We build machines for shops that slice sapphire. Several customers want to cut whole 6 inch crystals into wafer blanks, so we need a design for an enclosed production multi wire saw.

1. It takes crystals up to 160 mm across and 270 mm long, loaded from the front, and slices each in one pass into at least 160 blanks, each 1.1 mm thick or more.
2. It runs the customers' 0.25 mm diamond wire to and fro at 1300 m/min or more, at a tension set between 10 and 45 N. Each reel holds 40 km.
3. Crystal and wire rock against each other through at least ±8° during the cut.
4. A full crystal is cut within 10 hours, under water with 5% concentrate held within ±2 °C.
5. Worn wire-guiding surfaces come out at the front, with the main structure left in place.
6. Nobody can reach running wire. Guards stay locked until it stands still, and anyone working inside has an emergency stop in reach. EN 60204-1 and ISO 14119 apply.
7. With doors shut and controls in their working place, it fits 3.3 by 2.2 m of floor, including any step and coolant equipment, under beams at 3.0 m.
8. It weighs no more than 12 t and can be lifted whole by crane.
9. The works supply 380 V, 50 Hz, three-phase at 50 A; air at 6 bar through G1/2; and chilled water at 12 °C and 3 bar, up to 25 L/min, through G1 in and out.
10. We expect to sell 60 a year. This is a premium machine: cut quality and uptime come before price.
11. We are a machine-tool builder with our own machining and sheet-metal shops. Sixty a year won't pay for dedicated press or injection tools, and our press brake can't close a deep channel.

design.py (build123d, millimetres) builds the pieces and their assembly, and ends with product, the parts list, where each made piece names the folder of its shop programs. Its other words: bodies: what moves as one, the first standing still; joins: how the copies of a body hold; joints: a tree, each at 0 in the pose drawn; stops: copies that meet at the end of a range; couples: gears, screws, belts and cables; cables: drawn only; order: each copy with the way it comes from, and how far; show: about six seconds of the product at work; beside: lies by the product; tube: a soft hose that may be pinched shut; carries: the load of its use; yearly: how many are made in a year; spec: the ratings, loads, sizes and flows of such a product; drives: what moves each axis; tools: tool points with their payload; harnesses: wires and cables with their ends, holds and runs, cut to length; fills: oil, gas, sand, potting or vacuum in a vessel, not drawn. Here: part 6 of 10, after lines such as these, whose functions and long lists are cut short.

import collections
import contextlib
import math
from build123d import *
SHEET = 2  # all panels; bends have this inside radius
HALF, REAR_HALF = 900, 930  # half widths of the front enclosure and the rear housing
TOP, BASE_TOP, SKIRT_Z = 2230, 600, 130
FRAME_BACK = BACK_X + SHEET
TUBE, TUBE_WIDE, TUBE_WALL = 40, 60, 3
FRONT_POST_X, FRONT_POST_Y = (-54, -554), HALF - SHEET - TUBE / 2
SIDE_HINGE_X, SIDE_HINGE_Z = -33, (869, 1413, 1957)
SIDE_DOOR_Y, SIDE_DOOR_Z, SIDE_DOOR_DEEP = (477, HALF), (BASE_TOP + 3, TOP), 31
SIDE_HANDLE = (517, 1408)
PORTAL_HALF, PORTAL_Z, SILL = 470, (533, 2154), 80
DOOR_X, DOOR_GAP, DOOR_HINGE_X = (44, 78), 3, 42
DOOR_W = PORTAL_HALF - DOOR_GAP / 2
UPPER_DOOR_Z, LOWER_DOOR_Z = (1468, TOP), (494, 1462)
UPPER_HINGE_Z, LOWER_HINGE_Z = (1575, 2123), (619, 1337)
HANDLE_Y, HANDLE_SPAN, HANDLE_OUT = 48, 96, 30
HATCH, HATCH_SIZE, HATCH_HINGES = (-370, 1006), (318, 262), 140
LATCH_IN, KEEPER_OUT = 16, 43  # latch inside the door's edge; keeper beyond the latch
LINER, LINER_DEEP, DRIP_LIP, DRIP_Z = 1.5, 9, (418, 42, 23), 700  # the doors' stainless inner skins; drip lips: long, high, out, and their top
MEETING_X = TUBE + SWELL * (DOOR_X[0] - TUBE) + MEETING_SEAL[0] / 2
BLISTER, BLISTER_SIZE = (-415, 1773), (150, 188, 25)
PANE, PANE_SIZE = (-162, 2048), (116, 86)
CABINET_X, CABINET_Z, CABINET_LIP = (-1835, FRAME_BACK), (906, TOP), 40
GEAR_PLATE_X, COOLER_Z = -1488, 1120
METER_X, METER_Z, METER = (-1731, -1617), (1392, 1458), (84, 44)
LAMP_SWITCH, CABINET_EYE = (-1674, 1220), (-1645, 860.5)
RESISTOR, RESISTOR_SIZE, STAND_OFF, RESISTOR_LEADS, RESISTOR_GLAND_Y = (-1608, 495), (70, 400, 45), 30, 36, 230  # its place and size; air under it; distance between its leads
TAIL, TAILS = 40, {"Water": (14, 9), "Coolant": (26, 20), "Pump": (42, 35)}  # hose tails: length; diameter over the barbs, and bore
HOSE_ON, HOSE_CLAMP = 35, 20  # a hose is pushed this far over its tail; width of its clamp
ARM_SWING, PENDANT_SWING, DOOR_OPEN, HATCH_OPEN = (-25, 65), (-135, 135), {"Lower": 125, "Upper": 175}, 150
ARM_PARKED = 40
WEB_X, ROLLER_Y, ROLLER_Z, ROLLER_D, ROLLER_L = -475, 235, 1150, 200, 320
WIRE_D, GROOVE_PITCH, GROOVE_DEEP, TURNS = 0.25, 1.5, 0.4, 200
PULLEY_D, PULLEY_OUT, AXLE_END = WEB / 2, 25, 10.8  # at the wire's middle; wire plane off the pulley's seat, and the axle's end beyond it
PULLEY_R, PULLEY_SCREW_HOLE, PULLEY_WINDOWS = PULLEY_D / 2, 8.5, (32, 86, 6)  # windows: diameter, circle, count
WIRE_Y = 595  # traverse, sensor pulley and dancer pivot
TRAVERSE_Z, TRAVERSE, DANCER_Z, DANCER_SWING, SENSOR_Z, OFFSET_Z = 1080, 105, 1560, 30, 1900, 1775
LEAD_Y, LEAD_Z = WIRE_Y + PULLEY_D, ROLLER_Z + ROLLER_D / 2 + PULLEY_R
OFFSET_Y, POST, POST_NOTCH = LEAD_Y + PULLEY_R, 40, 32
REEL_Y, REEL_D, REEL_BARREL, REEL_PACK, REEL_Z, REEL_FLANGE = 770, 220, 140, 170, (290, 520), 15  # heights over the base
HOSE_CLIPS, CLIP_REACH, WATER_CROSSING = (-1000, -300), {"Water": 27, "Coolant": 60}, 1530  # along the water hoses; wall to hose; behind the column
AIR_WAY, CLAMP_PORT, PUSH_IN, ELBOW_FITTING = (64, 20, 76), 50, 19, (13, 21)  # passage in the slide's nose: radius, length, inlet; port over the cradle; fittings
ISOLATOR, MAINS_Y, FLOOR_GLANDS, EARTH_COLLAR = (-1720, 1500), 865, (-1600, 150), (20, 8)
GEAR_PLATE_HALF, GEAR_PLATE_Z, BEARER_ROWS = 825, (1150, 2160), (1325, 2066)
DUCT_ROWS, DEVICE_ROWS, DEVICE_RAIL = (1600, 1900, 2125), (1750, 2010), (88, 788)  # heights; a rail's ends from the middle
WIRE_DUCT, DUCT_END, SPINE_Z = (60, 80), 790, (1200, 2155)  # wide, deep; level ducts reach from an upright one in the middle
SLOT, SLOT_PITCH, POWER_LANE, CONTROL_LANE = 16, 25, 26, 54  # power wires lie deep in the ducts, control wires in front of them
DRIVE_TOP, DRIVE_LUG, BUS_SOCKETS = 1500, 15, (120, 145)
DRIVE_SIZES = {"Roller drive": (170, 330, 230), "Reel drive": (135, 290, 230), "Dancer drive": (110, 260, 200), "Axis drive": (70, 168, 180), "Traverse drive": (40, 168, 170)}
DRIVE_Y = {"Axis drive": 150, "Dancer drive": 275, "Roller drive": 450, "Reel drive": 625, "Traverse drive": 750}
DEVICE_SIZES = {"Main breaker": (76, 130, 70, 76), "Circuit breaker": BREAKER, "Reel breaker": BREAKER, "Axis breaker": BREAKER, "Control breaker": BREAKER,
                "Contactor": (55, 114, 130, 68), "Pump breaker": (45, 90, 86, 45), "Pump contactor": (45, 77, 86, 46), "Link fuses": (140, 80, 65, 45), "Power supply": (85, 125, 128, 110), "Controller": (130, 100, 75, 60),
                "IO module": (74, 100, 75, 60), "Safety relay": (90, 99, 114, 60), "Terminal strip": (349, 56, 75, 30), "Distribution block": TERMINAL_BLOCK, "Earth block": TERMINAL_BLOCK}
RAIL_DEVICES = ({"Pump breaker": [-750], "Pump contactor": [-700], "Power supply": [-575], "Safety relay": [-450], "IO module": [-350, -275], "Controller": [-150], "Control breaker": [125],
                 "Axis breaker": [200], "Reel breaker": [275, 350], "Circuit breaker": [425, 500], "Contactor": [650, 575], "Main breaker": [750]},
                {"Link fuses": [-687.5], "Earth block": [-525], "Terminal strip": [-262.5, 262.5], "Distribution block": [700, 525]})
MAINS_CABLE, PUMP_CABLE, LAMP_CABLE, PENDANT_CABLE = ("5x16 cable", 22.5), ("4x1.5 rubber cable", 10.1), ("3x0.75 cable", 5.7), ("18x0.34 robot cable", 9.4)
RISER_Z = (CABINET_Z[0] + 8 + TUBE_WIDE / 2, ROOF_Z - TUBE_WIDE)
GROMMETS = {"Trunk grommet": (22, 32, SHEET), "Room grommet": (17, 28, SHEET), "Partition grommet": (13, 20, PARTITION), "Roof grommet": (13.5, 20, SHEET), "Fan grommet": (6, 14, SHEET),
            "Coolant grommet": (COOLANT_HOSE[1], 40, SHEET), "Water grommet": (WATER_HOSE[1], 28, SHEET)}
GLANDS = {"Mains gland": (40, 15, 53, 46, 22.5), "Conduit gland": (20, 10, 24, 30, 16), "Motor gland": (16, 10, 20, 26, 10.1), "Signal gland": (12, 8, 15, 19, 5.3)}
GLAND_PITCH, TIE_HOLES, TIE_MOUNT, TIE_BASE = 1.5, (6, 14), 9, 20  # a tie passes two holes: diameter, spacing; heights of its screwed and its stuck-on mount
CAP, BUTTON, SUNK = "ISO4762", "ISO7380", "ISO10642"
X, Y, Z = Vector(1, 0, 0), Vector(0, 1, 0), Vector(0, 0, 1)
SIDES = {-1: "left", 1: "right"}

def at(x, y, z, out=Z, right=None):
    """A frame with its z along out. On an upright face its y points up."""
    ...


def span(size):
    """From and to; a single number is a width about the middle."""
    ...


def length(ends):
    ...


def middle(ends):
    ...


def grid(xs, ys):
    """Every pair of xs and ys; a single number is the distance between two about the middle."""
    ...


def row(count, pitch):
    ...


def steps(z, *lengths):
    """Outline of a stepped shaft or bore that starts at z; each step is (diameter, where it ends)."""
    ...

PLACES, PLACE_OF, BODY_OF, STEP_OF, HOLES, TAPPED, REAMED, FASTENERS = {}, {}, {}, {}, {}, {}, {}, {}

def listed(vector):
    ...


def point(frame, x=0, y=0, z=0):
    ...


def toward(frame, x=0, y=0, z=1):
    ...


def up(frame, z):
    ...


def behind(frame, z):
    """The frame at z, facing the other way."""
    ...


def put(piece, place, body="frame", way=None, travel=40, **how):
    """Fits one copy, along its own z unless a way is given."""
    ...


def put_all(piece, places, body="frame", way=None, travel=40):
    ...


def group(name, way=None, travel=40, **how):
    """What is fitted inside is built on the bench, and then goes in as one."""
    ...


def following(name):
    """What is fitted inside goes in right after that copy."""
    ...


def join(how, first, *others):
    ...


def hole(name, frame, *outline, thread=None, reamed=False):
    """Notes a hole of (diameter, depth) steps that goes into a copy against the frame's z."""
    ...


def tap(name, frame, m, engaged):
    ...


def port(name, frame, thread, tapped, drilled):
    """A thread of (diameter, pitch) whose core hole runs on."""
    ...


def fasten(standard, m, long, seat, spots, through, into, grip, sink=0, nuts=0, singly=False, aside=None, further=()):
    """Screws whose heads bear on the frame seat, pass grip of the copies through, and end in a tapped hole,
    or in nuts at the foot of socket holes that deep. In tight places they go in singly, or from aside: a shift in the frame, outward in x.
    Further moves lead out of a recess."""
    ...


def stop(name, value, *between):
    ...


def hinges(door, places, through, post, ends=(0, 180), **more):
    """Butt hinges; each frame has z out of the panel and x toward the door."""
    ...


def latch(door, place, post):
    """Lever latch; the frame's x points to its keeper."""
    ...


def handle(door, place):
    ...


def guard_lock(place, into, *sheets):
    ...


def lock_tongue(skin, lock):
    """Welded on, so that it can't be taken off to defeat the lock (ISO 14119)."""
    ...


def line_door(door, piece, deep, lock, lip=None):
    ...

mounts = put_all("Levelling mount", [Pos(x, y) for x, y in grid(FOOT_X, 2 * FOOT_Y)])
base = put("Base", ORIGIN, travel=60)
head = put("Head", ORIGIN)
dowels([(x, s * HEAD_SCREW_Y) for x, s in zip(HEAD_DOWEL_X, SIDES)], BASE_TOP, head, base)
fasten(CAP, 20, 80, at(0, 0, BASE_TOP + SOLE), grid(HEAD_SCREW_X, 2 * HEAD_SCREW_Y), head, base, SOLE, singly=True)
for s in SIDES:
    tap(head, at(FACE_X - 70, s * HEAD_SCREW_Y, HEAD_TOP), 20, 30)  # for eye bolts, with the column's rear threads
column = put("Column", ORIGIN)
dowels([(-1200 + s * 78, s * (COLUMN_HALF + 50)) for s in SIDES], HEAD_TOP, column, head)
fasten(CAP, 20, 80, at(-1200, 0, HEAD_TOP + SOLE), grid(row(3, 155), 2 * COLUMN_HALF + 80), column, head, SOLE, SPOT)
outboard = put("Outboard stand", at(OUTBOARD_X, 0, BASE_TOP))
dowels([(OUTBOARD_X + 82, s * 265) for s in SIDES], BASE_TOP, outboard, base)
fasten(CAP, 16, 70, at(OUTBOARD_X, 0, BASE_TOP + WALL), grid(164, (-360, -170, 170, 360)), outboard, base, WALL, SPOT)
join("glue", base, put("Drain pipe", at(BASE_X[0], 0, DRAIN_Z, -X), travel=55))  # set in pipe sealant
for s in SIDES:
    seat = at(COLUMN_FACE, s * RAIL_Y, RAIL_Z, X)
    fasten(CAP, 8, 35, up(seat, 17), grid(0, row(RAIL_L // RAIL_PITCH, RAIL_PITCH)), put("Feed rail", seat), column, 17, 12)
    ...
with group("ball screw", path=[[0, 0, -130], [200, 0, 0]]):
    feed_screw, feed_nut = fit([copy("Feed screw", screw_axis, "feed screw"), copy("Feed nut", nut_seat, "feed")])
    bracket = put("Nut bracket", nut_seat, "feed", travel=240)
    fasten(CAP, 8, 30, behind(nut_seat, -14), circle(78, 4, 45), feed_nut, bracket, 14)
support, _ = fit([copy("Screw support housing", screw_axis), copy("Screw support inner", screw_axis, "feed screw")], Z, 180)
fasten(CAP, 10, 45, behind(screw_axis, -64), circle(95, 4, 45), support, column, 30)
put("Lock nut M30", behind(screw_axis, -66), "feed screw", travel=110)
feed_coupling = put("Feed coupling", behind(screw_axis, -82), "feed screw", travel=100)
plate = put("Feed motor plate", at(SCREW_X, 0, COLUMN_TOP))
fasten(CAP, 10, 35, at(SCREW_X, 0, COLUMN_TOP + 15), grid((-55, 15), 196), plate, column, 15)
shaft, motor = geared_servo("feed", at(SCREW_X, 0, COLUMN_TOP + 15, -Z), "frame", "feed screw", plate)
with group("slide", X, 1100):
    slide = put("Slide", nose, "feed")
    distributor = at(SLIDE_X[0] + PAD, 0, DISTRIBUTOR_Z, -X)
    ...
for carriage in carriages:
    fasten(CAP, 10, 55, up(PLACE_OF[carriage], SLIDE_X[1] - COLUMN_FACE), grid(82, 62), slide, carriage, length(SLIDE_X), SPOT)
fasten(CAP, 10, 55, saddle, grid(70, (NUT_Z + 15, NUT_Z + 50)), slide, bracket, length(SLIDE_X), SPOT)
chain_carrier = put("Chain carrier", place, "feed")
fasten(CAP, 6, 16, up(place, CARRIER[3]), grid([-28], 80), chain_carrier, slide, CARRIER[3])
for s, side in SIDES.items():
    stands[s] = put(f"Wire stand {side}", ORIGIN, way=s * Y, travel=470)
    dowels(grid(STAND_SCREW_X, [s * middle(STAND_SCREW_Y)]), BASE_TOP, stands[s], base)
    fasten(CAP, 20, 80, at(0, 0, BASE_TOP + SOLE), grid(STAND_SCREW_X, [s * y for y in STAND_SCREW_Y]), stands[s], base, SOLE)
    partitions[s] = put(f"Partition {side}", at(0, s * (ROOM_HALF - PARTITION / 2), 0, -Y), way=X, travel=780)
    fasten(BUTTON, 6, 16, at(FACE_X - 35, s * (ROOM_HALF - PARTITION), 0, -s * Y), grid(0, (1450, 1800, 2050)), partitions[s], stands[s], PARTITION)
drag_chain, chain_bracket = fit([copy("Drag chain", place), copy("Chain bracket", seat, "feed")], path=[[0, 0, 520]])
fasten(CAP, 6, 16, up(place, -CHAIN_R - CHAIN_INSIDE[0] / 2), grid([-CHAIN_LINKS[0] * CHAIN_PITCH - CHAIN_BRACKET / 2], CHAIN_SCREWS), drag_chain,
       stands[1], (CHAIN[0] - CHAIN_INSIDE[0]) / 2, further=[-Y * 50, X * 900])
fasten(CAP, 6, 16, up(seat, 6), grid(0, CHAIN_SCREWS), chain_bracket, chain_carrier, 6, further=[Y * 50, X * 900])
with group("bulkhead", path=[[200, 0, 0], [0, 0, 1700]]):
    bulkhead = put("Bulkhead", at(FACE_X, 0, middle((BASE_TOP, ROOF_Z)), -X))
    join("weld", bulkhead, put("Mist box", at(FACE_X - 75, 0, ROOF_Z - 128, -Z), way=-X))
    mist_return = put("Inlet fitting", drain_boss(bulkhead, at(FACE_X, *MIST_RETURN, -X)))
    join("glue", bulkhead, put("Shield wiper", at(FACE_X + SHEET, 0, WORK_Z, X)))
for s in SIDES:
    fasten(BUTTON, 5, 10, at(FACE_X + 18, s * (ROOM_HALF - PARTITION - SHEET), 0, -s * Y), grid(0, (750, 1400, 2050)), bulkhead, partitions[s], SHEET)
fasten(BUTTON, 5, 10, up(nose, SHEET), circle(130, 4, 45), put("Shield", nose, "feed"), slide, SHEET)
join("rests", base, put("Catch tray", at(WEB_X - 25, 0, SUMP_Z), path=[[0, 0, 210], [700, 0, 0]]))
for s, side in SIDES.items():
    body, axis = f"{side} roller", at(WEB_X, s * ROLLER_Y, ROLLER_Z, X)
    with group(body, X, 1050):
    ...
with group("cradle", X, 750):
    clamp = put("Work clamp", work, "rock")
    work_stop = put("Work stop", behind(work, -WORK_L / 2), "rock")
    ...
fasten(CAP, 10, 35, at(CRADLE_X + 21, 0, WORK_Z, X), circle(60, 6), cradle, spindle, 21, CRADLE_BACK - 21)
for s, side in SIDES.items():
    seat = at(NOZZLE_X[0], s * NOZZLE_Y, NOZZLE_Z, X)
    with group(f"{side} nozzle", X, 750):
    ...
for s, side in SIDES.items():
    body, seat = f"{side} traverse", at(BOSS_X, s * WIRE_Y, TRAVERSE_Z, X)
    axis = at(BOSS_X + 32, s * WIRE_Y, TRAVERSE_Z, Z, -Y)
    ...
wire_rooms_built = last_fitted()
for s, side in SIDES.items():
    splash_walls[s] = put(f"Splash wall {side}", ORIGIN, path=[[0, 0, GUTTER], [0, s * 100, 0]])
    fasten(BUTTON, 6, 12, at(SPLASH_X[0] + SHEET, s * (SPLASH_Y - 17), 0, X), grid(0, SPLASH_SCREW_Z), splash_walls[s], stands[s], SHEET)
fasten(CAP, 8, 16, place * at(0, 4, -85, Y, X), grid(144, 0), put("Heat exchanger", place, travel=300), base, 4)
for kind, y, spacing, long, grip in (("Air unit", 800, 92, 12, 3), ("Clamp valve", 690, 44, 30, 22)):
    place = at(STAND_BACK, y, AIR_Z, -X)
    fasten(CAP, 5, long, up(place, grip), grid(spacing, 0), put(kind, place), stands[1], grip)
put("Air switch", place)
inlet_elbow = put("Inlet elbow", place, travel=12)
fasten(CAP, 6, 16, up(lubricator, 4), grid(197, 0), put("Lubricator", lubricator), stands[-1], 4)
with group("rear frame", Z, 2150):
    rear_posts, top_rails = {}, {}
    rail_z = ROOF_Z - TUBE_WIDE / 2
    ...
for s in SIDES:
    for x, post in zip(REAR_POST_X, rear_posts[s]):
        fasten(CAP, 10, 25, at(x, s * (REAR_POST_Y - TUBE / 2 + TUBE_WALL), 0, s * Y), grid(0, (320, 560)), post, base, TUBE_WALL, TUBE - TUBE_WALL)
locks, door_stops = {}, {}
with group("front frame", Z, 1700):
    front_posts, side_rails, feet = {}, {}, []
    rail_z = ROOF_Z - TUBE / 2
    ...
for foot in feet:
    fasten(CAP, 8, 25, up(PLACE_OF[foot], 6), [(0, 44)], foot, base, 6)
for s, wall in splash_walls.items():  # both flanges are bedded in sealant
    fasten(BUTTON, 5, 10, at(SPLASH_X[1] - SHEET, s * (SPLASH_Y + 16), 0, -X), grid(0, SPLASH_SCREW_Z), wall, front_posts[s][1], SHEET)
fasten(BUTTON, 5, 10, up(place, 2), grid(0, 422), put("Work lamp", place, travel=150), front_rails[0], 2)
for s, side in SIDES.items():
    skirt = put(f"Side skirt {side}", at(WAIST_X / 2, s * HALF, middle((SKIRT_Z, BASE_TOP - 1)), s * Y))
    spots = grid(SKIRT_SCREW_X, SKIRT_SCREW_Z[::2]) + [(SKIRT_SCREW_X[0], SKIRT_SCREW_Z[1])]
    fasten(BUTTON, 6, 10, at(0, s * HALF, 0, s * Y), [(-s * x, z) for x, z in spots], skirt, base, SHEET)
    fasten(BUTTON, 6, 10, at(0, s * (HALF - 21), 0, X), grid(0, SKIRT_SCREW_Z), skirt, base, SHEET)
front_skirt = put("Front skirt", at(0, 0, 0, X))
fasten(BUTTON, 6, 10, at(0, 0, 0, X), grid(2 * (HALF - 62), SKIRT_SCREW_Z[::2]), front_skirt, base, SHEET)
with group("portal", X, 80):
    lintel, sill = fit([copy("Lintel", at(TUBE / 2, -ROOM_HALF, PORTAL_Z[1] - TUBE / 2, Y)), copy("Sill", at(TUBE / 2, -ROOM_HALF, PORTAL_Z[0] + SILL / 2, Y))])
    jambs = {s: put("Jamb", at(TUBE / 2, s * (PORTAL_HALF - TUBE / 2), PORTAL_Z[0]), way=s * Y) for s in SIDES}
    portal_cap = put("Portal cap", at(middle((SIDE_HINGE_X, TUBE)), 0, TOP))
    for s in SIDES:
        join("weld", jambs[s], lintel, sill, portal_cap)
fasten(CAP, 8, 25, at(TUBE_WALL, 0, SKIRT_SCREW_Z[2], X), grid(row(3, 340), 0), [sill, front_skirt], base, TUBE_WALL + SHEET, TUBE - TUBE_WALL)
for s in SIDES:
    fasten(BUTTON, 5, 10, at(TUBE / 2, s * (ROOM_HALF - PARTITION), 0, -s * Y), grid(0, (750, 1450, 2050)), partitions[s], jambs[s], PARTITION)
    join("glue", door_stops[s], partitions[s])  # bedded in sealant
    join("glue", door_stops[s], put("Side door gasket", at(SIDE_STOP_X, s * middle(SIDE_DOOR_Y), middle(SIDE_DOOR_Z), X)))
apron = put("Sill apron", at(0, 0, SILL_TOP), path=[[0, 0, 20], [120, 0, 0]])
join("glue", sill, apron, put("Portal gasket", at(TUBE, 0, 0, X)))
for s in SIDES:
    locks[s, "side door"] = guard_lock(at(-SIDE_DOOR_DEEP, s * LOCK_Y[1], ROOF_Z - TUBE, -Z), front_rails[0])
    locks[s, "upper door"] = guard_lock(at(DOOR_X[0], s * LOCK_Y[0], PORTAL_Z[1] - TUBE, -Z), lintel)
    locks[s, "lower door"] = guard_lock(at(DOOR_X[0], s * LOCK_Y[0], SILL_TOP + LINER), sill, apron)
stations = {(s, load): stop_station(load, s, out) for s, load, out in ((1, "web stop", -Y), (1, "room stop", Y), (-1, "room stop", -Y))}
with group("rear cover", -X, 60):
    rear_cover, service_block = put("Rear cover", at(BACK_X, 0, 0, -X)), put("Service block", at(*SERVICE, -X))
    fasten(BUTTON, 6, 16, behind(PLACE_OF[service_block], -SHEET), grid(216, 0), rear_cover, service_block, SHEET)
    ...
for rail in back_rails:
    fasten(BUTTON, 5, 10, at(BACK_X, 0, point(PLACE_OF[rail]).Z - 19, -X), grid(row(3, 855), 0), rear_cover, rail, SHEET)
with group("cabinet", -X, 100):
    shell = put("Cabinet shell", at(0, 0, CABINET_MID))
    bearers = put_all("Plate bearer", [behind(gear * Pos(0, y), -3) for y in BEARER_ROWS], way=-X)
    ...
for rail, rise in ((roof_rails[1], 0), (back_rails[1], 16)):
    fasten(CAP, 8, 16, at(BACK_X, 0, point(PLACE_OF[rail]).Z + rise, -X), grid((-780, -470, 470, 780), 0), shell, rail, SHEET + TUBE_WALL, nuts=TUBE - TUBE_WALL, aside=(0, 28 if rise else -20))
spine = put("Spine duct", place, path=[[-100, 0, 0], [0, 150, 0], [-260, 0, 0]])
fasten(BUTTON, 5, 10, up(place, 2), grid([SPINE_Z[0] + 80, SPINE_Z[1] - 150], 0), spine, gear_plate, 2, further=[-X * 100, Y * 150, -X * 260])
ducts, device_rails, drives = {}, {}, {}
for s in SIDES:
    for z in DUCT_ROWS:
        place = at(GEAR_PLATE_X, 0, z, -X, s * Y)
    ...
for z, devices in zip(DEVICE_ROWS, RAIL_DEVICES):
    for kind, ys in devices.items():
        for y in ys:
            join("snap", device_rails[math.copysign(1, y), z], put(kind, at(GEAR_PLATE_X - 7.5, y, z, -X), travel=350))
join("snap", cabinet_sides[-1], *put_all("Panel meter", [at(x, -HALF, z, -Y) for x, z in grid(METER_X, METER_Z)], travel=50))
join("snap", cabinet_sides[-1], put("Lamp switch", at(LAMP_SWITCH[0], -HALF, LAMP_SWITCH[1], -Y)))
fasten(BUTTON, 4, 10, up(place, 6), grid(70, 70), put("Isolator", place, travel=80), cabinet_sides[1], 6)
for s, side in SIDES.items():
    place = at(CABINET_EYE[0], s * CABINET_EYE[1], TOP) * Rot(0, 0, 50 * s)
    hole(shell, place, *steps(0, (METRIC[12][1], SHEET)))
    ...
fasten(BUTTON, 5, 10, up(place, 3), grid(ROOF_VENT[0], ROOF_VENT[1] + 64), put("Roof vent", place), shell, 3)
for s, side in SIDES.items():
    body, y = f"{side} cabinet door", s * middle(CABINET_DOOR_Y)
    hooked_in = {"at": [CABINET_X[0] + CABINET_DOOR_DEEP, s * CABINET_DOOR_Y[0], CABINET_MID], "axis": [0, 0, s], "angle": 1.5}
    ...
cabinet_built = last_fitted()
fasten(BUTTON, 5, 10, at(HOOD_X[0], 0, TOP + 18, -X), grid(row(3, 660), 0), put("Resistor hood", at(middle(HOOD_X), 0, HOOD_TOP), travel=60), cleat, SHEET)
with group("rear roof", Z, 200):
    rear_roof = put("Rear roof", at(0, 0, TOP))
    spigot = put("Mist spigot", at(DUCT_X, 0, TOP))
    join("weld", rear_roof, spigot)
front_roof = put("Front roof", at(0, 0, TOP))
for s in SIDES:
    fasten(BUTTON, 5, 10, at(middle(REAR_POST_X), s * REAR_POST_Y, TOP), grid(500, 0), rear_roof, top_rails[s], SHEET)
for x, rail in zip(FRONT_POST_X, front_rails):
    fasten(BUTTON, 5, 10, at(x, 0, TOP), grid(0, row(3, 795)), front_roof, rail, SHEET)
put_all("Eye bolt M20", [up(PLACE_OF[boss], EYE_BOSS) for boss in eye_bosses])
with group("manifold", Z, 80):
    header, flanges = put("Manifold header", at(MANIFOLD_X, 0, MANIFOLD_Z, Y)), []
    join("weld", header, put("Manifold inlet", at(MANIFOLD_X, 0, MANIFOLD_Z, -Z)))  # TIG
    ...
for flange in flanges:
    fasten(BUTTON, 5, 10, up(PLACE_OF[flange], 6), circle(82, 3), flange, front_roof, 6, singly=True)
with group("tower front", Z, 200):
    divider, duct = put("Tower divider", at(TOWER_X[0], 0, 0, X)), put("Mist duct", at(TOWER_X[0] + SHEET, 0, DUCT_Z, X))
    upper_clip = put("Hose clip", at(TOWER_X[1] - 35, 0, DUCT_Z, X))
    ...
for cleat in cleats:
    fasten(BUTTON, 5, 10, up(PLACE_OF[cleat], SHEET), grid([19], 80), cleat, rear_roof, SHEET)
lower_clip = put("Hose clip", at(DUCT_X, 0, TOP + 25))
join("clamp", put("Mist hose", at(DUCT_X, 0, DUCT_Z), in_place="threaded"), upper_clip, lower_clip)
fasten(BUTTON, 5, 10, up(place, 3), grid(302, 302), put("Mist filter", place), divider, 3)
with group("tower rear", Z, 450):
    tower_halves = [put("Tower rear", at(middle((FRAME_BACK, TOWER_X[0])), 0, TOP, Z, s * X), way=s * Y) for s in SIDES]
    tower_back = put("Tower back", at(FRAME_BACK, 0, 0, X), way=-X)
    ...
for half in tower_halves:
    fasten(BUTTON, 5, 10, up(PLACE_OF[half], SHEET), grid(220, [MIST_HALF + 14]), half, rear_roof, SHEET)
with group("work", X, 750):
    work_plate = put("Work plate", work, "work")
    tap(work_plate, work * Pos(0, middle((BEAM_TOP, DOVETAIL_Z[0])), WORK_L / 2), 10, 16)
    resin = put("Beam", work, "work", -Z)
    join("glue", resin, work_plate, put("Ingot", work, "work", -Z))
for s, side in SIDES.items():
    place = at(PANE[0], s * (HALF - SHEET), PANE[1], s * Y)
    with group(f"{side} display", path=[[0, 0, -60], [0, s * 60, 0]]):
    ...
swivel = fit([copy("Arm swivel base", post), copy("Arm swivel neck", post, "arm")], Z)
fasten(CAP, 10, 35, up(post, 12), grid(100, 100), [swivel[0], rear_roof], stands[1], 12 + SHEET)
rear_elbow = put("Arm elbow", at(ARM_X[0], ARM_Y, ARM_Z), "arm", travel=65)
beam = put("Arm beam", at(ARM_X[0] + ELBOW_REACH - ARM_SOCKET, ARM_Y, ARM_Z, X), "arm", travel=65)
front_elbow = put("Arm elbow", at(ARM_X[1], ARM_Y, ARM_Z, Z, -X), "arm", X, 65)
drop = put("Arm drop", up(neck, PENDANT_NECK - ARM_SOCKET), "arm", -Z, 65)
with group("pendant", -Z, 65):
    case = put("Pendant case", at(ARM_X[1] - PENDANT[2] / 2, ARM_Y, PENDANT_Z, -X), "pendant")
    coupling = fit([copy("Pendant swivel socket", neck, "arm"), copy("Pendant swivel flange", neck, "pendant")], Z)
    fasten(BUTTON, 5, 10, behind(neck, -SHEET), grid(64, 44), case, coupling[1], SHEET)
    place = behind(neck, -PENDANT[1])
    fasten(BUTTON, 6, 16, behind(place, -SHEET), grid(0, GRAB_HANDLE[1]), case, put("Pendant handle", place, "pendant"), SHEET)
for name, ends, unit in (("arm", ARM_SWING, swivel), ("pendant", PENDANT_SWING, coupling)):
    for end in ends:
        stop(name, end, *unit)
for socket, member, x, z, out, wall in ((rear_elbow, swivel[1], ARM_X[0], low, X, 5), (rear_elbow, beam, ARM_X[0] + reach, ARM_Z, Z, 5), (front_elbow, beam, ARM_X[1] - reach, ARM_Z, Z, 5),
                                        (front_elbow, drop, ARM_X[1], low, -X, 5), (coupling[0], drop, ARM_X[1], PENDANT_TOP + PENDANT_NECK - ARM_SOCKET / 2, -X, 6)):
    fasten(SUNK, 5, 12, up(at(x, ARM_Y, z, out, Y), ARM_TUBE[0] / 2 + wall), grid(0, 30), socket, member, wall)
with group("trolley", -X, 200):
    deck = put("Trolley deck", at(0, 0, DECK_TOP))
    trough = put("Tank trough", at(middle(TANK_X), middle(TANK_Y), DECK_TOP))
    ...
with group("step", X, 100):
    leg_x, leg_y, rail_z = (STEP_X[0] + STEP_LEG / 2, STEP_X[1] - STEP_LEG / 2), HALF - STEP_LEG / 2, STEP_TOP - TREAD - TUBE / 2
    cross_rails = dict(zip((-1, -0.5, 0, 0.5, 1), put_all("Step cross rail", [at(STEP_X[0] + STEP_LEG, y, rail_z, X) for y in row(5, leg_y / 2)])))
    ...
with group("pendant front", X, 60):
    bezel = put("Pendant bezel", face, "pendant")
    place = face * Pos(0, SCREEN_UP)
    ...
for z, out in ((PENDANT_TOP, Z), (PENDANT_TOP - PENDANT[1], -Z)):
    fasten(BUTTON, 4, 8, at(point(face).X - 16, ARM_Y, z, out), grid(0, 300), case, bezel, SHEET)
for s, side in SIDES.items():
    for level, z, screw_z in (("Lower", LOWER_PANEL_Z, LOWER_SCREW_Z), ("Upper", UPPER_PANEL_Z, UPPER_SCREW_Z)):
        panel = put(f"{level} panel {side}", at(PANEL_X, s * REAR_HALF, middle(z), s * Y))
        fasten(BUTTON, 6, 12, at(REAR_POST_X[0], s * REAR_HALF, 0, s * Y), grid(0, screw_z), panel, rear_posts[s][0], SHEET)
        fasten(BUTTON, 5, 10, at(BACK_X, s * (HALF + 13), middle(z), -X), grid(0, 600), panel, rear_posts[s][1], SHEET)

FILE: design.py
# Side sheets, hatches and doors
for s, side in SIDES.items():
    with group(f"{side} side sheet", s * Y, 60):
        sheet = put("Side sheet", at(0, s * (HALF - SHEET / 2), 0, -Y))
        place = at(BLISTER[0], s * HALF, BLISTER[1], s * Y)
        cheeks = put_all("Blister cheek", [place * Pos(x, 0) for x in row(2, BLISTER_SIZE[0] - SHEET)])
        join("weld", put("Blister", place), *cheeks)
        hatch_stop = put("Hatch stop", at(HATCH[0], s * (HALF - SHEET), HATCH[1], s * Y, X), way=-s * Y)
        tab = put("Lock tab", at(HATCH[0] + HATCH_SIZE[0] / 2 + DOOR_GAP, s * (HALF - SHEET), HATCH[1] + 70, -X, s * Y), way=-s * Y)
        join("weld", sheet, hatch_stop, *cheeks)
        join("weld", hatch_stop, tab)
        join("glue", hatch_stop, put("Hatch seal", PLACE_OF[hatch_stop], way=-s * Y, travel=60))
        locks[s, "hatch"] = guard_lock(up(PLACE_OF[tab], 3), tab)
        join("glue", sheet, put("Red pane", at(PANE[0], s * HALF, PANE[1], s * Y)), put("Side drip lip", at(middle(FRONT_POST_X), s * (HALF - SHEET), DRIP_Z, -s * Y)))
    fasten(BUTTON, 6, 10, at(middle(FRONT_POST_X), s * HALF, TOP - 29, s * Y), grid(row(4, 147), 0), sheet, side_rails[s], SHEET)

    body = f"{side} hatch"
    with group(body, s * Y):
        door = put("Hatch", at(HATCH[0], s * HALF, HATCH[1], s * Y, X), body)
        lock_tongue(door, locks[s, "hatch"])
    unlatched = latch(door, at(HATCH[0] + HATCH_SIZE[0] / 2 - LATCH_IN, s * HALF, HATCH[1], s * Y, X), sheet)
    leaves = hinges(door, [at(HATCH[0] - (HATCH_SIZE[0] + DOOR_GAP) / 2, s * HALF, HATCH[1] + z, s * Y, X) for z in row(2, HATCH_HINGES)], [sheet], front_posts[s][1], (0, HATCH_OPEN), after=unlatched)
    stop(body, 0, door, hatch_stop)

    body, clear = f"{side} side door", {"after": {"arm": ARM_PARKED}} if s > 0 else {}  # the pendant hangs before the right doors
    with group(body, X, 80):
        side_door = put(f"Side door {side}", at(0, s * middle(SIDE_DOOR_Y), middle(SIDE_DOOR_Z), X), body)
        handle(side_door, at(0, s * SIDE_HANDLE[0], SIDE_HANDLE[1], X))
        line_door(side_door, "Side door liner", SIDE_DOOR_DEEP, locks[s, "side door"])
    leaves = hinges(side_door, [at(SIDE_HINGE_X, s * HALF, z, s * Y, X) for z in SIDE_HINGE_Z], [sheet], front_posts[s][0], **clear)
    stop(body, 180, *leaves)

    for level, z, hinge_z in (("Lower", LOWER_DOOR_Z, LOWER_HINGE_Z), ("Upper", UPPER_DOOR_Z, UPPER_HINGE_Z)):
        body = f"{level.lower()} {side} door"
        with group(body, X):
            door = put(f"{level} door", at(DOOR_X[1], s * (PORTAL_HALF - DOOR_W / 2), middle(z), X, s * Y), body)
            handle(door, at(DOOR_X[1], s * HANDLE_Y, middle(z), X))
            lip = at(DOOR_X[0], s * (5 + DRIP_LIP[0] / 2), DRIP_Z, -X) if level == "Lower" else None
            line_door(door, f"{level} door liner", length(DOOR_X), locks[s, f"{level.lower()} door"], lip)
            if level == "Lower":
                join("glue", door, put("Meeting seal", at(MEETING_X, s * (PORTAL_HALF - 1) / 2, z[1]), body))
            if s < 0:
                join("glue", door, put(f"{level} centre seal", at(MEETING_X, -DOOR_GAP / 2, middle(z), Y), body))
        hinges(door, [at(DOOR_HINGE_X, s * PORTAL_HALF, h, s * Y, X) for h in hinge_z], [], jambs[s], (0, DOOR_OPEN[level]), **clear)


# The diamond wire
def wrap(body, centre, start, way, angle):
    """The wire round a wheel, from where it runs on, as (body, point, direction)."""
    centre, axis = Vector(centre), start.cross(way)
    return [(body, centre + start.rotate(Axis((0, 0, 0), axis), turn), way.rotate(Axis((0, 0, 0), axis), turn)) for turn in range(0, angle + 1, 30 if start.length < ROLLER_D / 2 else 45)]


def wire_run(s):
    """The wire from a reel to its end of the web."""
    traverse, dancer, out = f"{SIDES[s]} traverse", f"{SIDES[s]} dancer", s * Y
    return [(traverse, (WEB_X, s * REEL_Y, TRAVERSE_Z - PULLEY_R), -out),
            *wrap(traverse, (WEB_X, s * WIRE_Y, TRAVERSE_Z), -Z * PULLEY_R, -out, 90),
            *wrap("frame", (WEB_X, s * WIRE_Y, SENSOR_Z), -out * PULLEY_R, Z, 180),
            *wrap(dancer, (WEB_X, s * LEAD_Y, DANCER_Z), -out * PULLEY_R, -Z, 180),
            *wrap("frame", (WEB_X - s * PULLEY_R, s * OFFSET_Y, OFFSET_Z), s * X * PULLEY_R, Z, 180),
            *wrap("frame", (WEB_X - s * PULLEY_D, s * LEAD_Y, LEAD_Z), out * PULLEY_R, -Z, 90)]


def wire_web():
    """The turns round both rollers; each moves one groove back on its lower strand."""
    grooves = [WEB_X - x for x in row(TURNS + 1, GROOVE_PITCH)]
    return [spot for x, next_x in zip(grooves, grooves[1:]) for s, at_x in ((1, x), (-1, next_x))
            for spot in wrap("frame", (at_x, s * ROLLER_Y, ROLLER_Z), s * Z * (ROLLER_D / 2), s * Y, 180)]


wire_path = wire_run(-1) + wire_web() + [(body, spot, -way) for body, spot, way in wire_run(1)[::-1]]
DIAMOND_WIRE = {"d": WIRE_D, "finish": "steel", "through": [[body, listed(spot), listed(way)] for body, spot, way in wire_path]}

# ---------------------------------------------------------------- wiring and hoses
Stage = collections.namedtuple("Stage", "table spot way entry")  # an end or a hold: where the free length starts, and the way that the cable takes there
HARNESSES = []
PLUG_LENGTHS = {"M40": 90, "M23": 64, "M17": 52, "M12 power": 46, "M12": 40, "M8": 30, "D-sub": 34, "RJ45": 22, "spade": 12, "ring": 11, "pluggable": 10, "ferrule": 5}
NET_COLOURS = {"PE": "green-yellow", "N": "blue"}
CORE_COLOURS = ("brown", "black", "grey", "white", "red", "violet", "orange", "pink")
POWER_ROW, SIGNAL_ROW, FIELD_ROW = DUCT_ROWS


def plug(on, by, spot, out, across=None, **more):
    entry = {"on": on, "by": by, "at": listed(spot), "out": listed(out), **({"row": listed(across)} if across else {}), **more}
    return Stage("ends", Vector(spot) + out * next((long for kind, long in PLUG_LENGTHS.items() if by.startswith(kind)), 0), out, entry)


def socket(on, by, spot, out, across=None, **more):
    """An end that is given in its piece's coordinates."""
    place = PLACE_OF[on]
    return plug(on, by, point(place, *spot), toward(place, *out).normalized(), across and toward(place, *across), **more)


def hold(spot, along, **by):
    """A tie or a grip; with neither, a fork."""
    return Stage("holds", Vector(spot), along, {**by, "at": listed(spot), "along": listed(along)})


def tie(on, place, d):
    """A tie through two holes in a sheet or a tube's wall, for a bundle of d along the frame's x."""
    for y in span(TIE_HOLES[1]):
        hole(on, place * Pos(0, y), *steps(0, (TIE_HOLES[0], TUBE_WALL)))
    return hold(point(place, z=d / 2), toward(place, 1, 0, 0), tie=on)


def mounted_tie(on, place, d):
    """A tie on a mount that is screwed into a casting."""
    tap(on, place, 6, 8)
    with following(on):
        return hold(point(place, z=TIE_MOUNT + d / 2), toward(place, 1, 0, 0), tie=put("Tie mount", place, BODY_OF[on], travel=12))


def stuck_tie(on, place, d):
    """A tie on a self-adhesive base, where a hole would show or no drill reaches."""
    with following(on):
        mount = put("Tie base", place, BODY_OF[on], travel=12)
    join("glue", on, mount)
    return hold(point(place, z=TIE_BASE + d / 2), toward(place, 1, 0, 0), tie=mount)


def hose_clip(medium, on, place):
    """A clip on a stud, for a hose along the frame's x."""
    tap(on, place, 6, 8)
    with following(READY_AFTER.get(on, on)):
        return hold(point(place, z=CLIP_REACH[medium]), toward(place, 1, 0, 0), by=put(f"{medium} hose clip", place))


def hose_end(medium, on, tip, **how):
    """A hose is pushed over the barbed tail that ends at this frame of its piece, and clamped."""
    place = up(PLACE_OF[on] * tip, -HOSE_ON)
    with following("@trolley"):
        band = put(f"{medium} hose clamp", place, travel=TAIL, **how)
    join("clamp", on, band)
    return plug(on, "fitting", point(place, z=HOSE_CLAMP), toward(place), drawn=band)


def beside(stage, shift):
    """A second tie on the same mount."""
    return stage._replace(spot=stage.spot + shift, entry={**stage.entry, "at": listed(stage.spot + shift)})


def turned_round(stage):
    return stage._replace(way=-stage.way)


def through_grommet(kind, wall, place):
    """The cable comes out along the frame's z."""
    _, d, thick = GROMMETS[kind]
    hole(wall, place, *steps(0, (d, thick)))
    with following(READY_AFTER.get(wall, wall)):
        fitted = put(kind, place, travel=10)
    join("snap", wall, fitted)
    return hold(point(place, z=-thick / 2), toward(place), by=fitted)


def through_gland(kind, wall, place, thick, further=()):
    """A gland is screwed into a thick wall, and has a nut behind a thin one. The cable comes out along the frame's z."""
    thread, long, _, high, _ = GLANDS[kind]
    screw_on = lambda piece, seat: put(piece, seat, path=[listed(move) for move in (toward(seat) * (long + 2), *further)])
    with following(READY_AFTER.get(wall, wall)):
        if thick > long:
            fitted = screw_on(kind, place)
            port(wall, up(place, 1), (thread, GLAND_PITCH), long + 4, thick + 5)
        else:
            hole(wall, place, *steps(0, (thread + 0.5, thick)))
            fitted = put(kind, place, travel=long + 2)
            screw_on(kind + " nut", behind(place, -thick))
    return hold(point(place, z=0.7 * high), toward(place), by=fitted)


def earth_stud(on, place):
    """Its ring terminals point along the frame's x."""
    with following(on):
        stud = put("Earth stud", place, BODY_OF[on], travel=12)
    join("weld", on, stud)
    return socket(stud, "ring M6", (0, 0, EARTH_COLLAR[1]), X, Z)


def air_port(on, place, drilled, kind="Air fitting", cover=None, **more):
    port(on, place, (6, 1), 7, drilled)
    with following(cover or on):
        fitting = put(kind, place, BODY_OF[on], travel=8)
    return socket(fitting, "fitting", *(((0, 0, PUSH_IN), Z) if kind == "Air fitting" else ((0, *ELBOW_FITTING[::-1]), Y)), **more)


def terminals(device, side, slot=0, lane=POWER_LANE, pitch=6, by="ferrule", **more):
    """Terminals on the top (1) or the bottom (-1) of a unit on the gear plate, so many duct slots from its middle."""
    kind, centre = device.rpartition("-")[0], point(PLACE_OF[device])
    half = DEVICE_SIZES[kind][1] / 2 if kind in DEVICE_SIZES else DRIVE_SIZES[kind][1] / 2 - DRIVE_LUG
    return plug(device, by, (GEAR_PLATE_X - lane, centre.Y + slot * SLOT_PITCH, centre.Z + side * half), side * Z, Y, **({"pitch": pitch} if by == "ferrule" else {}), **more)


def signals(device, side, slot=0):
    return terminals(device, side, slot, CONTROL_LANE, 3)


def on_side(piece, s):
    return f"{piece}-{1 if s < 0 else 2}"


def strip_terminals(s, load, side, lane=CONTROL_LANE):
    """The group of a terminal strip that serves a load: its cable comes from above, the cabinet's wires from below."""
    load = SECOND_LEVEL.get(load, load)
    slots = [slot for slot, name in zip(row(len(STRIP_GROUPS[s]), s), STRIP_GROUPS[s]) if name == load]
    crowded = len(slots) > 1 or side < 0 and load in SECOND_LEVEL.values()
    return terminals(on_side("Terminal strip", s), side, slots[0] if side < 0 else slots[-1], lane, 3 if crowded else 6)


def laid_length(first, spots, last):
    """The length of a smooth line from stage to stage through the points between them."""
    line = [first.spot, *map(Vector, spots), last.spot]
    ways = [first.way, *[(c - a).normalized() for a, c in zip(line, line[2:])], -last.way if last.table == "ends" else last.way]
    long = sum(Edge.make_spline(line[k:k + 2], ways[k:k + 2]).length for k in range(len(spots) + 1))
    return math.ceil(long + 1) if long > 80 else round(long + 0.1, 1)


class Harness:
    def __init__(self, name, after):
        self.entry = {"name": name, "after": after, "ends": {}, "holds": {}, "runs": [], "wires": [], "cables": []}
        self.pins, self.wired = collections.defaultdict(list), {}
        HARNESSES.append(self)

    def key(self, stage):
        table = self.entry[stage.table]
        key = next((key for key in table if table[key] == stage.entry), f"{'X' if stage.table == 'ends' else 'h'}{len(table) + 1}")
        table[key] = stage.entry
        return key

    def lay(self, *stages, slack=0, long=0, **how):
        """Runs from stage to stage by the points between them. Gives the last stage."""
        marks = [k for k, stage in enumerate(stages) if isinstance(stage, Stage)]
        for a, b in zip(marks, marks[1:]):
            first, spots, last = stages[a], stages[a + 1:b], stages[b]
            free = 0 if how.get("dressed") else long or laid_length(first, spots, last) + slack
            self.entry["runs"].append({"via": [self.key(first), free, *map(listed, spots), self.key(last)], **how})
        return stages[-1]

    def dress(self, *stages, duct=None):
        return self.lay(*stages, dressed=True, **({"in": duct} if duct else {}))

    def pin(self, end, net, twin=False):
        """The next free pin; a twin ferrule takes a second wire of the same net."""
        pins = self.pins[self.key(end)]
        if not (twin and [net] in pins):
            pins.append([])
        k = pins.index([net]) if pins[-1] else len(pins) - 1
        pins[k].append(net)
        return str(k + 1)

    def link(self, ends, nets, size, amps, colour="black"):
        """Single wires from each end to the next."""
        self.wired.update({self.key(end): end for end in ends})
        for pair in zip(ends, ends[1:]):
            for net in nets.split():
                pins = [f"{self.key(end)}.{self.pin(end, net, net not in NET_COLOURS)}" for end in pair]
                self.entry["wires"].append([net, *pins, f"{size} {NET_COLOURS.get(net, colour)}", amps * (net != "PE")])

    def cable(self, kind, first, last, nets="", amps=0):
        """A cable with its cores; with no nets, a ready-made cable or a hose."""
        cores = [[net, self.pin(first, net), self.pin(last, net), NET_COLOURS.get(net, CORE_COLOURS[k % len(CORE_COLOURS)]), amps * (net != "PE")] for k, net in enumerate(nets.split())]
        self.entry["cables"].append({"kind": kind[0], "d": kind[1], "from": self.key(first), "to": self.key(last), **({"cores": cores} if cores else {})})

    def fill_ducts(self, lane, exits):
        """Leads the wires of the units on the gear plate through the nearest slots and along the ducts, with a fork for every four slots.
        Exits are the stages beyond the outer ends of ducts. Gives the lower and the upper fork in the spine."""
        x, pitch, branches = GEAR_PLATE_X - lane, 4 * SLOT_PITCH, collections.defaultdict(lambda: collections.defaultdict(list))
        for end in self.wired.values():
            if end.entry["at"][0] == x:
                z = min((z for z in DUCT_ROWS if (z - end.spot.Z) * end.way.Z > 0), key=lambda z: abs(z - end.spot.Z))
                branches[math.copysign(1, end.spot.Y), z][(round(abs(end.spot.Y)) - 3 * SLOT_PITCH) // pitch].append([(x, end.spot.Y, z), end])
        for duct, stages in exits.items():
            branches[duct][max(branches[duct])].append(stages)
        roots = {POWER_ROW: hold((x, 0, POWER_ROW + pitch / 2), Z), SIGNAL_ROW: hold((x, 0, SIGNAL_ROW - pitch / 2), Z)}
        self.dress(*roots.values(), duct=spine)
        for (s, z), forks in branches.items():
            trunk = [roots[z], (x, 0, z)]
            for k, twigs in sorted(forks.items()):
                if len(twigs) > 1 or k < max(forks):
                    trunk = [self.dress(*trunk, hold((x, s * (k + 0.5) * pitch, z), s * Y))]
                for twig in twigs:
                    self.dress(*trunk, *twig)
        return roots.values()


def single(name, after, kind, *stages, nets="", amps=0, **how):
    """One cable or hose between two units."""
    harness = Harness(name, after)
    harness.cable(kind, stages[0], harness.lay(*stages, **how), nets, amps)


def resistor_terminals(s, which):
    """Where the power wires (1) or the cut-out's wires (-1) enter the terminal box at a braking resistor's inner end."""
    return socket(on_side("Braking resistor", s), "ferrule", (which * RESISTOR_LEADS / 2, -s * RESISTOR_SIZE[1] / 2, 30), -s * Y, X, pitch=6)


def up_to_resistors(harness, fork, kind, ends):
    """Up the spine, to each side through a gland in the cabinet's roof, and on in a sleeve."""
    x = fork.spot.X
    top = harness.dress(fork, hold((x, 0, SPINE_Z[1] - 20), Z), duct=spine)
    for s, end in ends.items():
        spot = (end.spot.X, s * RESISTOR_GLAND_Y)
        grip = harness.dress(top, (x, 0, SPINE_Z[1]), (x, s * 55, TOP - 50), (*spot, TOP - 50), through_gland(kind, shell, at(*spot, TOP), SHEET))
        harness.lay(grip, (*spot, end.spot.Z), end, dressed=True, cover="sleeve")


# Seals and clips go in once a wall is coated and screwed down, and the frame is over it
READY_AFTER = {shell: "@cabinet", rear_roof: "@rear roof", bulkhead: "Shield-1", column: "@rear frame"} | {on_side("Reel housing", s): wire_rooms_built for s in SIDES}
ROOM_LOADS = ["cartridge probe", "pedestal probe", "tension", "lower door", "upper door", "side door", "hatch"]
STRIP_GROUPS = {-1: ["pump", "mist fan", "lamp", "supply", "oiler", "lower limit", "upper limit", *ROOM_LOADS],
                1: ["pressure", "flow", "supply", "pendant", "pendant", "valve", "air", *ROOM_LOADS]}
SECOND_LEVEL = {"room stop": "side door", "web stop": "upper door", "water": "air"}  # these take the other level of a group's terminals
PHASES = "{0}1 {0}2 {0}3".format

# The works' cable comes up through the cabinet's floor to the isolator
floor_gland = turned_round(through_gland("Mains gland", shell, at(ISOLATOR[0], MAINS_Y, CABINET_Z[0], -Z), SHEET, [Z * 80, -Y * 120, -X * 200]))
line_side, load_side = (plug("Isolator-1", "ferrule", (ISOLATOR[0], MAINS_Y, ISOLATOR[1] + s * 30), s * Z, X, pitch=11) for s in SIDES)
works = Stage("ends", floor_gland.spot - Z * 120, Z, {"by": "open", "at": listed(floor_gland.spot - Z * 120), "out": listed(Z)})
single("Mains cable", cabinet_built, MAINS_CABLE, works, floor_gland, line_side, nets=PHASES("MAINS") + " N PE", amps=34)

# Power wiring: isolator, main breaker, both contactors in series, and a breaker for each group of drives
power = Harness("Power wiring", cabinet_built)
live, switched = ([terminals(f"Distribution block-{n}", -1, slot, pitch=8) for slot in row(7, -1)] for n in (1, 2))
main_earth, *earths = [terminals("Earth block-1", -1, slot, pitch=8 if slot == 3 else 6) for slot in row(7, -1)]
earths, neutrals = iter(sorted(earths * 4, key=earths.index)), iter(sorted(live[4:] * 3, key=live.index))
line_in, line_out = ({name: terminals(name, side, pitch=14) for name in PLACE_OF if name.rpartition("-")[0] in RAIL_DEVICES[0]} for side in (1, -1))
power.link([load_side, line_in["Main breaker-1"]], PHASES("ISOLATED"), "16 mm2", 34)
power.link([load_side, next(neutrals)], "N", "16 mm2", 8)
power.link([load_side, main_earth], "PE", "16 mm2", 0)
power.link([line_out["Main breaker-1"], live[0]], PHASES("L"), "16 mm2", 34)
power.link([live[1], line_in["Contactor-1"]], PHASES("L"), "16 mm2", 33)
power.link([line_out["Contactor-1"], line_out["Contactor-2"]], PHASES("SERIES"), "16 mm2", 33)
power.link([line_in["Contactor-2"], switched[0]], PHASES("SAFE"), "16 mm2", 33)
power.link([switched[5], line_in["Axis breaker-1"]], "SAFE1 SAFE2", "6 mm2", 6)
power.link([live[2], line_in["Control breaker-1"]], PHASES("L"), "6 mm2", 2)
power.link([switched[6], line_in["Pump breaker-1"]], PHASES("SAFE"), "6 mm2", 1.9)
power.link([line_out["Pump breaker-1"], line_out["Pump contactor-1"]], PHASES("PUMP_L"), "1.5 mm2", 1.9)
resistors, exits, x = {}, {}, GEAR_PLATE_X - POWER_LANE
link_fuses = (terminals("Link fuses-1", -1, slot, pitch=12) for slot in row(4, 1))

for (s, side), ways in zip(SIDES.items(), (switched[1:3], switched[3:5])):
    feeds, side = {kind: terminals(drives[kind, s], 1, pitch=8) for kind in DRIVE_Y}, side.upper()
    for way, breaker, fed, size, amps in zip(ways, ("Circuit breaker", "Reel breaker"), (["Roller drive"], ["Dancer drive", "Reel drive"]), ("6 mm2", "4 mm2"), (13, 10)):
        power.link([way, line_in[on_side(breaker, s)]], PHASES("SAFE"), "6 mm2", amps)
        power.link([line_out[on_side(breaker, s)], *map(feeds.get, fed)], PHASES(f"{side}_{fed[-1].split()[0].upper()}_L"), size, amps)
    power.link([line_out["Axis breaker-1"], feeds["Axis drive"], feeds["Traverse drive"]], f"{side}_AXIS_L", "1.5 mm2", 6)
    power.link([next(neutrals), feeds["Axis drive"], feeds["Traverse drive"]], "N", "1.5 mm2", 6)
    for kind, feed in feeds.items():
        power.link([next(earths), feed], "PE", "6 mm2" if kind == "Roller drive" else "4 mm2", 0)
    for kind in ("Roller", "Reel"):  # one DC link: the paying-out reel feeds the other drives, and the resistors take what is left
        power.link([terminals(drives[kind + " drive", s], 1, 2 * s, pitch=8), next(link_fuses)], "{0}_DC+ {0}_DC-".format(f"{side}_{kind.upper()}"), "4 mm2", 5)
    resistors[s] = resistor_terminals(s, 1)
    power.link([terminals(drives["Roller drive", s], 1, -2 * s, pitch=8), resistors[s]], f"{side}_BRAKE+ {side}_BRAKE-", "2.5 mm2 silicone", 5, "white")
    power.link([next(earths), resistors[s]], "PE", "2.5 mm2 silicone", 0)

# Loads at 230 V, and the pump
supply_in, lamp_switch = terminals("Power supply-1", -1), socket("Lamp switch-1", "spade 4.8", (0, 0, -30), -Z, Y, pitch=9)
pump_way, mist_way, lamp_way = (strip_terminals(-1, load, -1, POWER_LANE) for load in ("pump", "mist fan", "lamp"))
fans = {s: socket(on_side("Filter fan", s), "ferrule", (-s * 85, 0, -60), -s * X, Z, pitch=6) for s in SIDES}
power.link([line_in["Pump contactor-1"], pump_way], PHASES("PUMP"), "1.5 mm2", 1.9)
for load, net, amps in ((supply_in, "AUX1", 1.6), (fans[-1], "AUX2", 0.2), (fans[1], "AUX2", 0.2), (mist_way, "AUX3", 0.3), (lamp_switch, "AUX3", 0.1)):
    power.link([line_out["Control breaker-1"], load], net, "1 mm2 flex", amps)
    power.link([next(neutrals), load], "N", "1 mm2 flex", amps)
power.link([lamp_switch, lamp_way], "LAMP_L LAMP_N", "1 mm2 flex", 0.1)
for load in (supply_in, *fans.values(), pump_way, mist_way, lamp_way, strip_terminals(1, "pendant", -1, POWER_LANE)):
    power.link([next(earths), load], "PE", "1.5 mm2 flex", 0)

# Out of the ducts: round the hinges to the doors, to the isolator, up into the hood, and down to the studs of cabinet and frame
for s, side in SIDES.items():
    door, edge = f"Cabinet door {side}-1", s * (GEAR_PLATE_HALF - 15)
    upper, lower = (tie(gear_plate, at(GEAR_PLATE_X, edge, z, -X, -Z), 10) for z in (1500, 1300))
    on_door = stuck_tie(door, at(CABINET_X[0] + SHEET, s * 785, COOLER_Z, X, -s * Y), 10)
    stud = earth_stud(door, at(CABINET_X[0] + SHEET, s * 690, COOLER_Z - 40, X, s * Y))
    power.link([next(earths), stud], "PE", "4 mm2 flex", 0)
    exits[s, POWER_ROW] = [(x, edge, POWER_ROW), upper.spot + Z * 30, upper]
    power.dress(upper, lower)
    power.lay(lower, (-1520, s * 820, COOLER_Z - 20), (-1630, s * 830, COOLER_Z - 110), (-1770, s * 825, COOLER_Z - 30), on_door, slack=20, cover="spiral")
    for load in (stud, fans[s]):
        power.dress(on_door, load)
    if s < 0:
        power.dress(lower, lower.spot - Z * 30, (LAMP_SWITCH[0], edge, lower.spot.Z - 30), (LAMP_SWITCH[0], edge, LAMP_SWITCH[1]), lamp_switch)
on_wall = stuck_tie(cabinet_sides[1], at(ISOLATOR[0], HALF - SHEET, DEVICE_ROWS[0], -Y, -Z), 20)
exits[1, SIGNAL_ROW] = [(x, on_wall.spot.Y, SIGNAL_ROW), (ISOLATOR[0], on_wall.spot.Y, SIGNAL_ROW), on_wall, load_side]
lower, upper = power.fill_ducts(POWER_LANE, exits)
up_to_resistors(power, upper, "Motor gland", resistors)
frame_seat = at(FRAME_BACK, 0, RISER_Z[0] - 14, -X, Z)
hole(shell, up(frame_seat, SHEET), *steps(0, (EARTH_COLLAR[0] + 6, SHEET)))
for stud in (earth_stud(shell, frame_seat * Pos(0, -30, SHEET)), earth_stud(back_rails[1], frame_seat)):
    power.link([main_earth, stud], "PE", "16 mm2", 0)
    power.dress(lower, (x, 0, GEAR_PLATE_Z[0]), stud.spot + Z * 30, stud, duct=spine)

# Control wiring: 24 V, the safety circuit, and the signals from the terminal strips
control = Harness("Control wiring", cabinet_built)
field_fuse, logic_fuse, drive_fuse = (signals("Power supply-1", 1, slot) for slot in row(3, 1))
relay_supply, relay_coils, relay_torque = (signals("Safety relay-1", -1, slot) for slot in row(3, 1))
coils = [signals(f"Contactor-{n}", -1) for n in (1, 2)]
meters = [socket(f"Panel meter-{n}", "ferrule", (0, 0, -45), -Z, X, pitch=5) for n in (1, 2, 3, 4)]
control.link([logic_fuse, relay_supply, *[signals(name, -1) for name in ("IO module-1", "IO module-2", "Controller-1")]], "+24V 0V", "0.75 mm2", 3, "violet")
control.link([logic_fuse, *meters], "+24V 0V", "0.5 mm2", 0.3, "violet")
control.link([relay_supply, signals("IO module-1", -1, -1)], "GUARDS_LOCKED HALT RESET OPEN_REQUEST", "0.5 mm2", 0.01, "violet")
for unit, nets in (("Pump contactor-1", "PUMP_ON 0V"), ("Pump breaker-1", "+24V PUMP_TRIPPED")):
    control.link([signals("IO module-1", -1, 1), signals(unit, -1)], nets, "0.5 mm2", 0.2, "violet")
control.link(coils, "MIRROR", "0.5 mm2", 0.01, "violet")
for n, coil in enumerate(coils, 1):
    control.link([relay_coils, coil], f"COIL{n} 0V MIRROR{n}", "0.5 mm2", 0.4, "violet")
BUTTON_NETS, SET_UP_NETS = [f"BUTTON{n} LIGHT{n}" for n in (1, 2, 3)], ["INCH1 INCH2", "SET_UP1 SET_UP2"]
STOP_NETS = [f"STOP_A{n} STOP_B{n}" for n in range(len(stations) + 2)]  # both channels, before and behind each stop button
SAFETY_NETS = " ".join(SET_UP_NETS + STOP_NETS[:2])
FIELD_NETS = {(-1, "oiler"): "OIL_ON OIL_LOW", (-1, "lower limit"): "FEED_LOW", (-1, "upper limit"): "FEED_HIGH", (1, "pressure"): "PRESSURE PRESSURE_REF", (1, "flow"): "FLOW",
              (1, "valve"): "UNCLAMP", (1, "air"): "AIR_GOOD", (1, "water"): "WATER_GOOD", (1, "supply"): "TANK_LOW TANK_HEAT", (1, "pendant"): " ".join(BUTTON_NETS) + " LIGHT4"}
for (s, load), nets in FIELD_NETS.items():
    control.link([strip_terminals(s, load, -1), signals(on_side("IO module", s), 1, 0 if load == "pendant" else 1)], nets, "0.5 mm2", 0.15, "violet")
stop_loop = [signals("Safety relay-1", 1), signals("Terminal strip-2", -1, -2.5), *[strip_terminals(*station, -1) for station in stations], signals("Safety relay-1", 1)]
control.link(stop_loop[:2], " ".join(SET_UP_NETS), "0.5 mm2", 0.01, "violet")
for k, nets in enumerate(STOP_NETS):
    control.link(stop_loop[k:k + 2], nets, "0.5 mm2", 0.01, "violet")
FIELD_NETS |= {station: " ".join(STOP_NETS[k:k + 2]) for k, station in enumerate(stations, 1)}
for (s, side), shown in zip(SIDES.items(), (meters[:2], meters[2:])):
    chain = [signals(drives[kind, s], 1) for kind in DRIVE_Y]
    control.link([field_fuse, strip_terminals(s, "supply", -1)], "+24V 0V", "0.75 mm2", 2, "violet")
    control.link([relay_coils, strip_terminals(s, "supply", -1)], "UNLOCK", "0.5 mm2", 0.05, "violet")
    control.link([drive_fuse, *chain], "+24V 0V", "0.75 mm2", 2.5, "violet")
    control.link([relay_torque, *chain], "TORQUE_OFF1 TORQUE_OFF2 SLOW1 SLOW2", "0.5 mm2", 0.1, "violet")
    for kind in ("Roller", "Reel"):
        control.link([signals(drives[kind + " drive", s], 1), relay_torque], f"{side}_{kind}_STILL".upper(), "0.5 mm2", 0.01, "violet")
    for load, unit in zip(ROOM_LOADS, [*shown, signals(on_side("IO module", s), 1, -1)] + [signals("Safety relay-1", 1, s)] * 4):
        name = f"{side} {load}".upper().replace(" ", "_")
        FIELD_NETS[s, load] = " ".join(f"{name}{n + 1}" for n in range(4 if "probe" in load else 2))
        control.link([strip_terminals(s, load, -1), unit], FIELD_NETS[s, load], "0.5 mm2", 0.01, "violet")
on_wall = stuck_tie(cabinet_sides[-1], at(middle(METER_X), SHEET - HALF, 1560, Y, -Z), 9)
cut_outs = {s: resistor_terminals(s, -1) for s in SIDES}
cut_out_loop = [relay_supply, *cut_outs.values(), relay_supply]
for k in range(3):
    control.link(cut_out_loop[k:k + 2], f"RESISTORS_COOL{k + 1}", "0.75 mm2 silicone", 0.01, "white")
for n, meter in enumerate(meters, 1):
    control.link([meter, signals("IO module-1", 1)], f"BEARING_COOL{n}", "0.5 mm2", 0.01, "violet")
_, upper = control.fill_ducts(CONTROL_LANE, {(-1, POWER_ROW): [(GEAR_PLATE_X - CONTROL_LANE, on_wall.spot.Y, POWER_ROW), (on_wall.spot.X, on_wall.spot.Y, POWER_ROW), on_wall]})
up_to_resistors(control, upper, "Signal gland", cut_outs)
for end in meters:
    control.dress(on_wall, on_wall.spot - Z * 30, (end.spot.X, end.spot.Y + 55, on_wall.spot.Z - 50), end.spot + Y * 55, end)

# Bus: from the controller outward through each row of drives, and through both IO modules
right_bus, screen_bus, left_bus, io_bus = (socket("Controller-1", "RJ45", (x, 0, DEVICE_SIZES["Controller"][2]), Z, X, keyed="labelled", fitted_in_place=True) for x in row(4, 30))
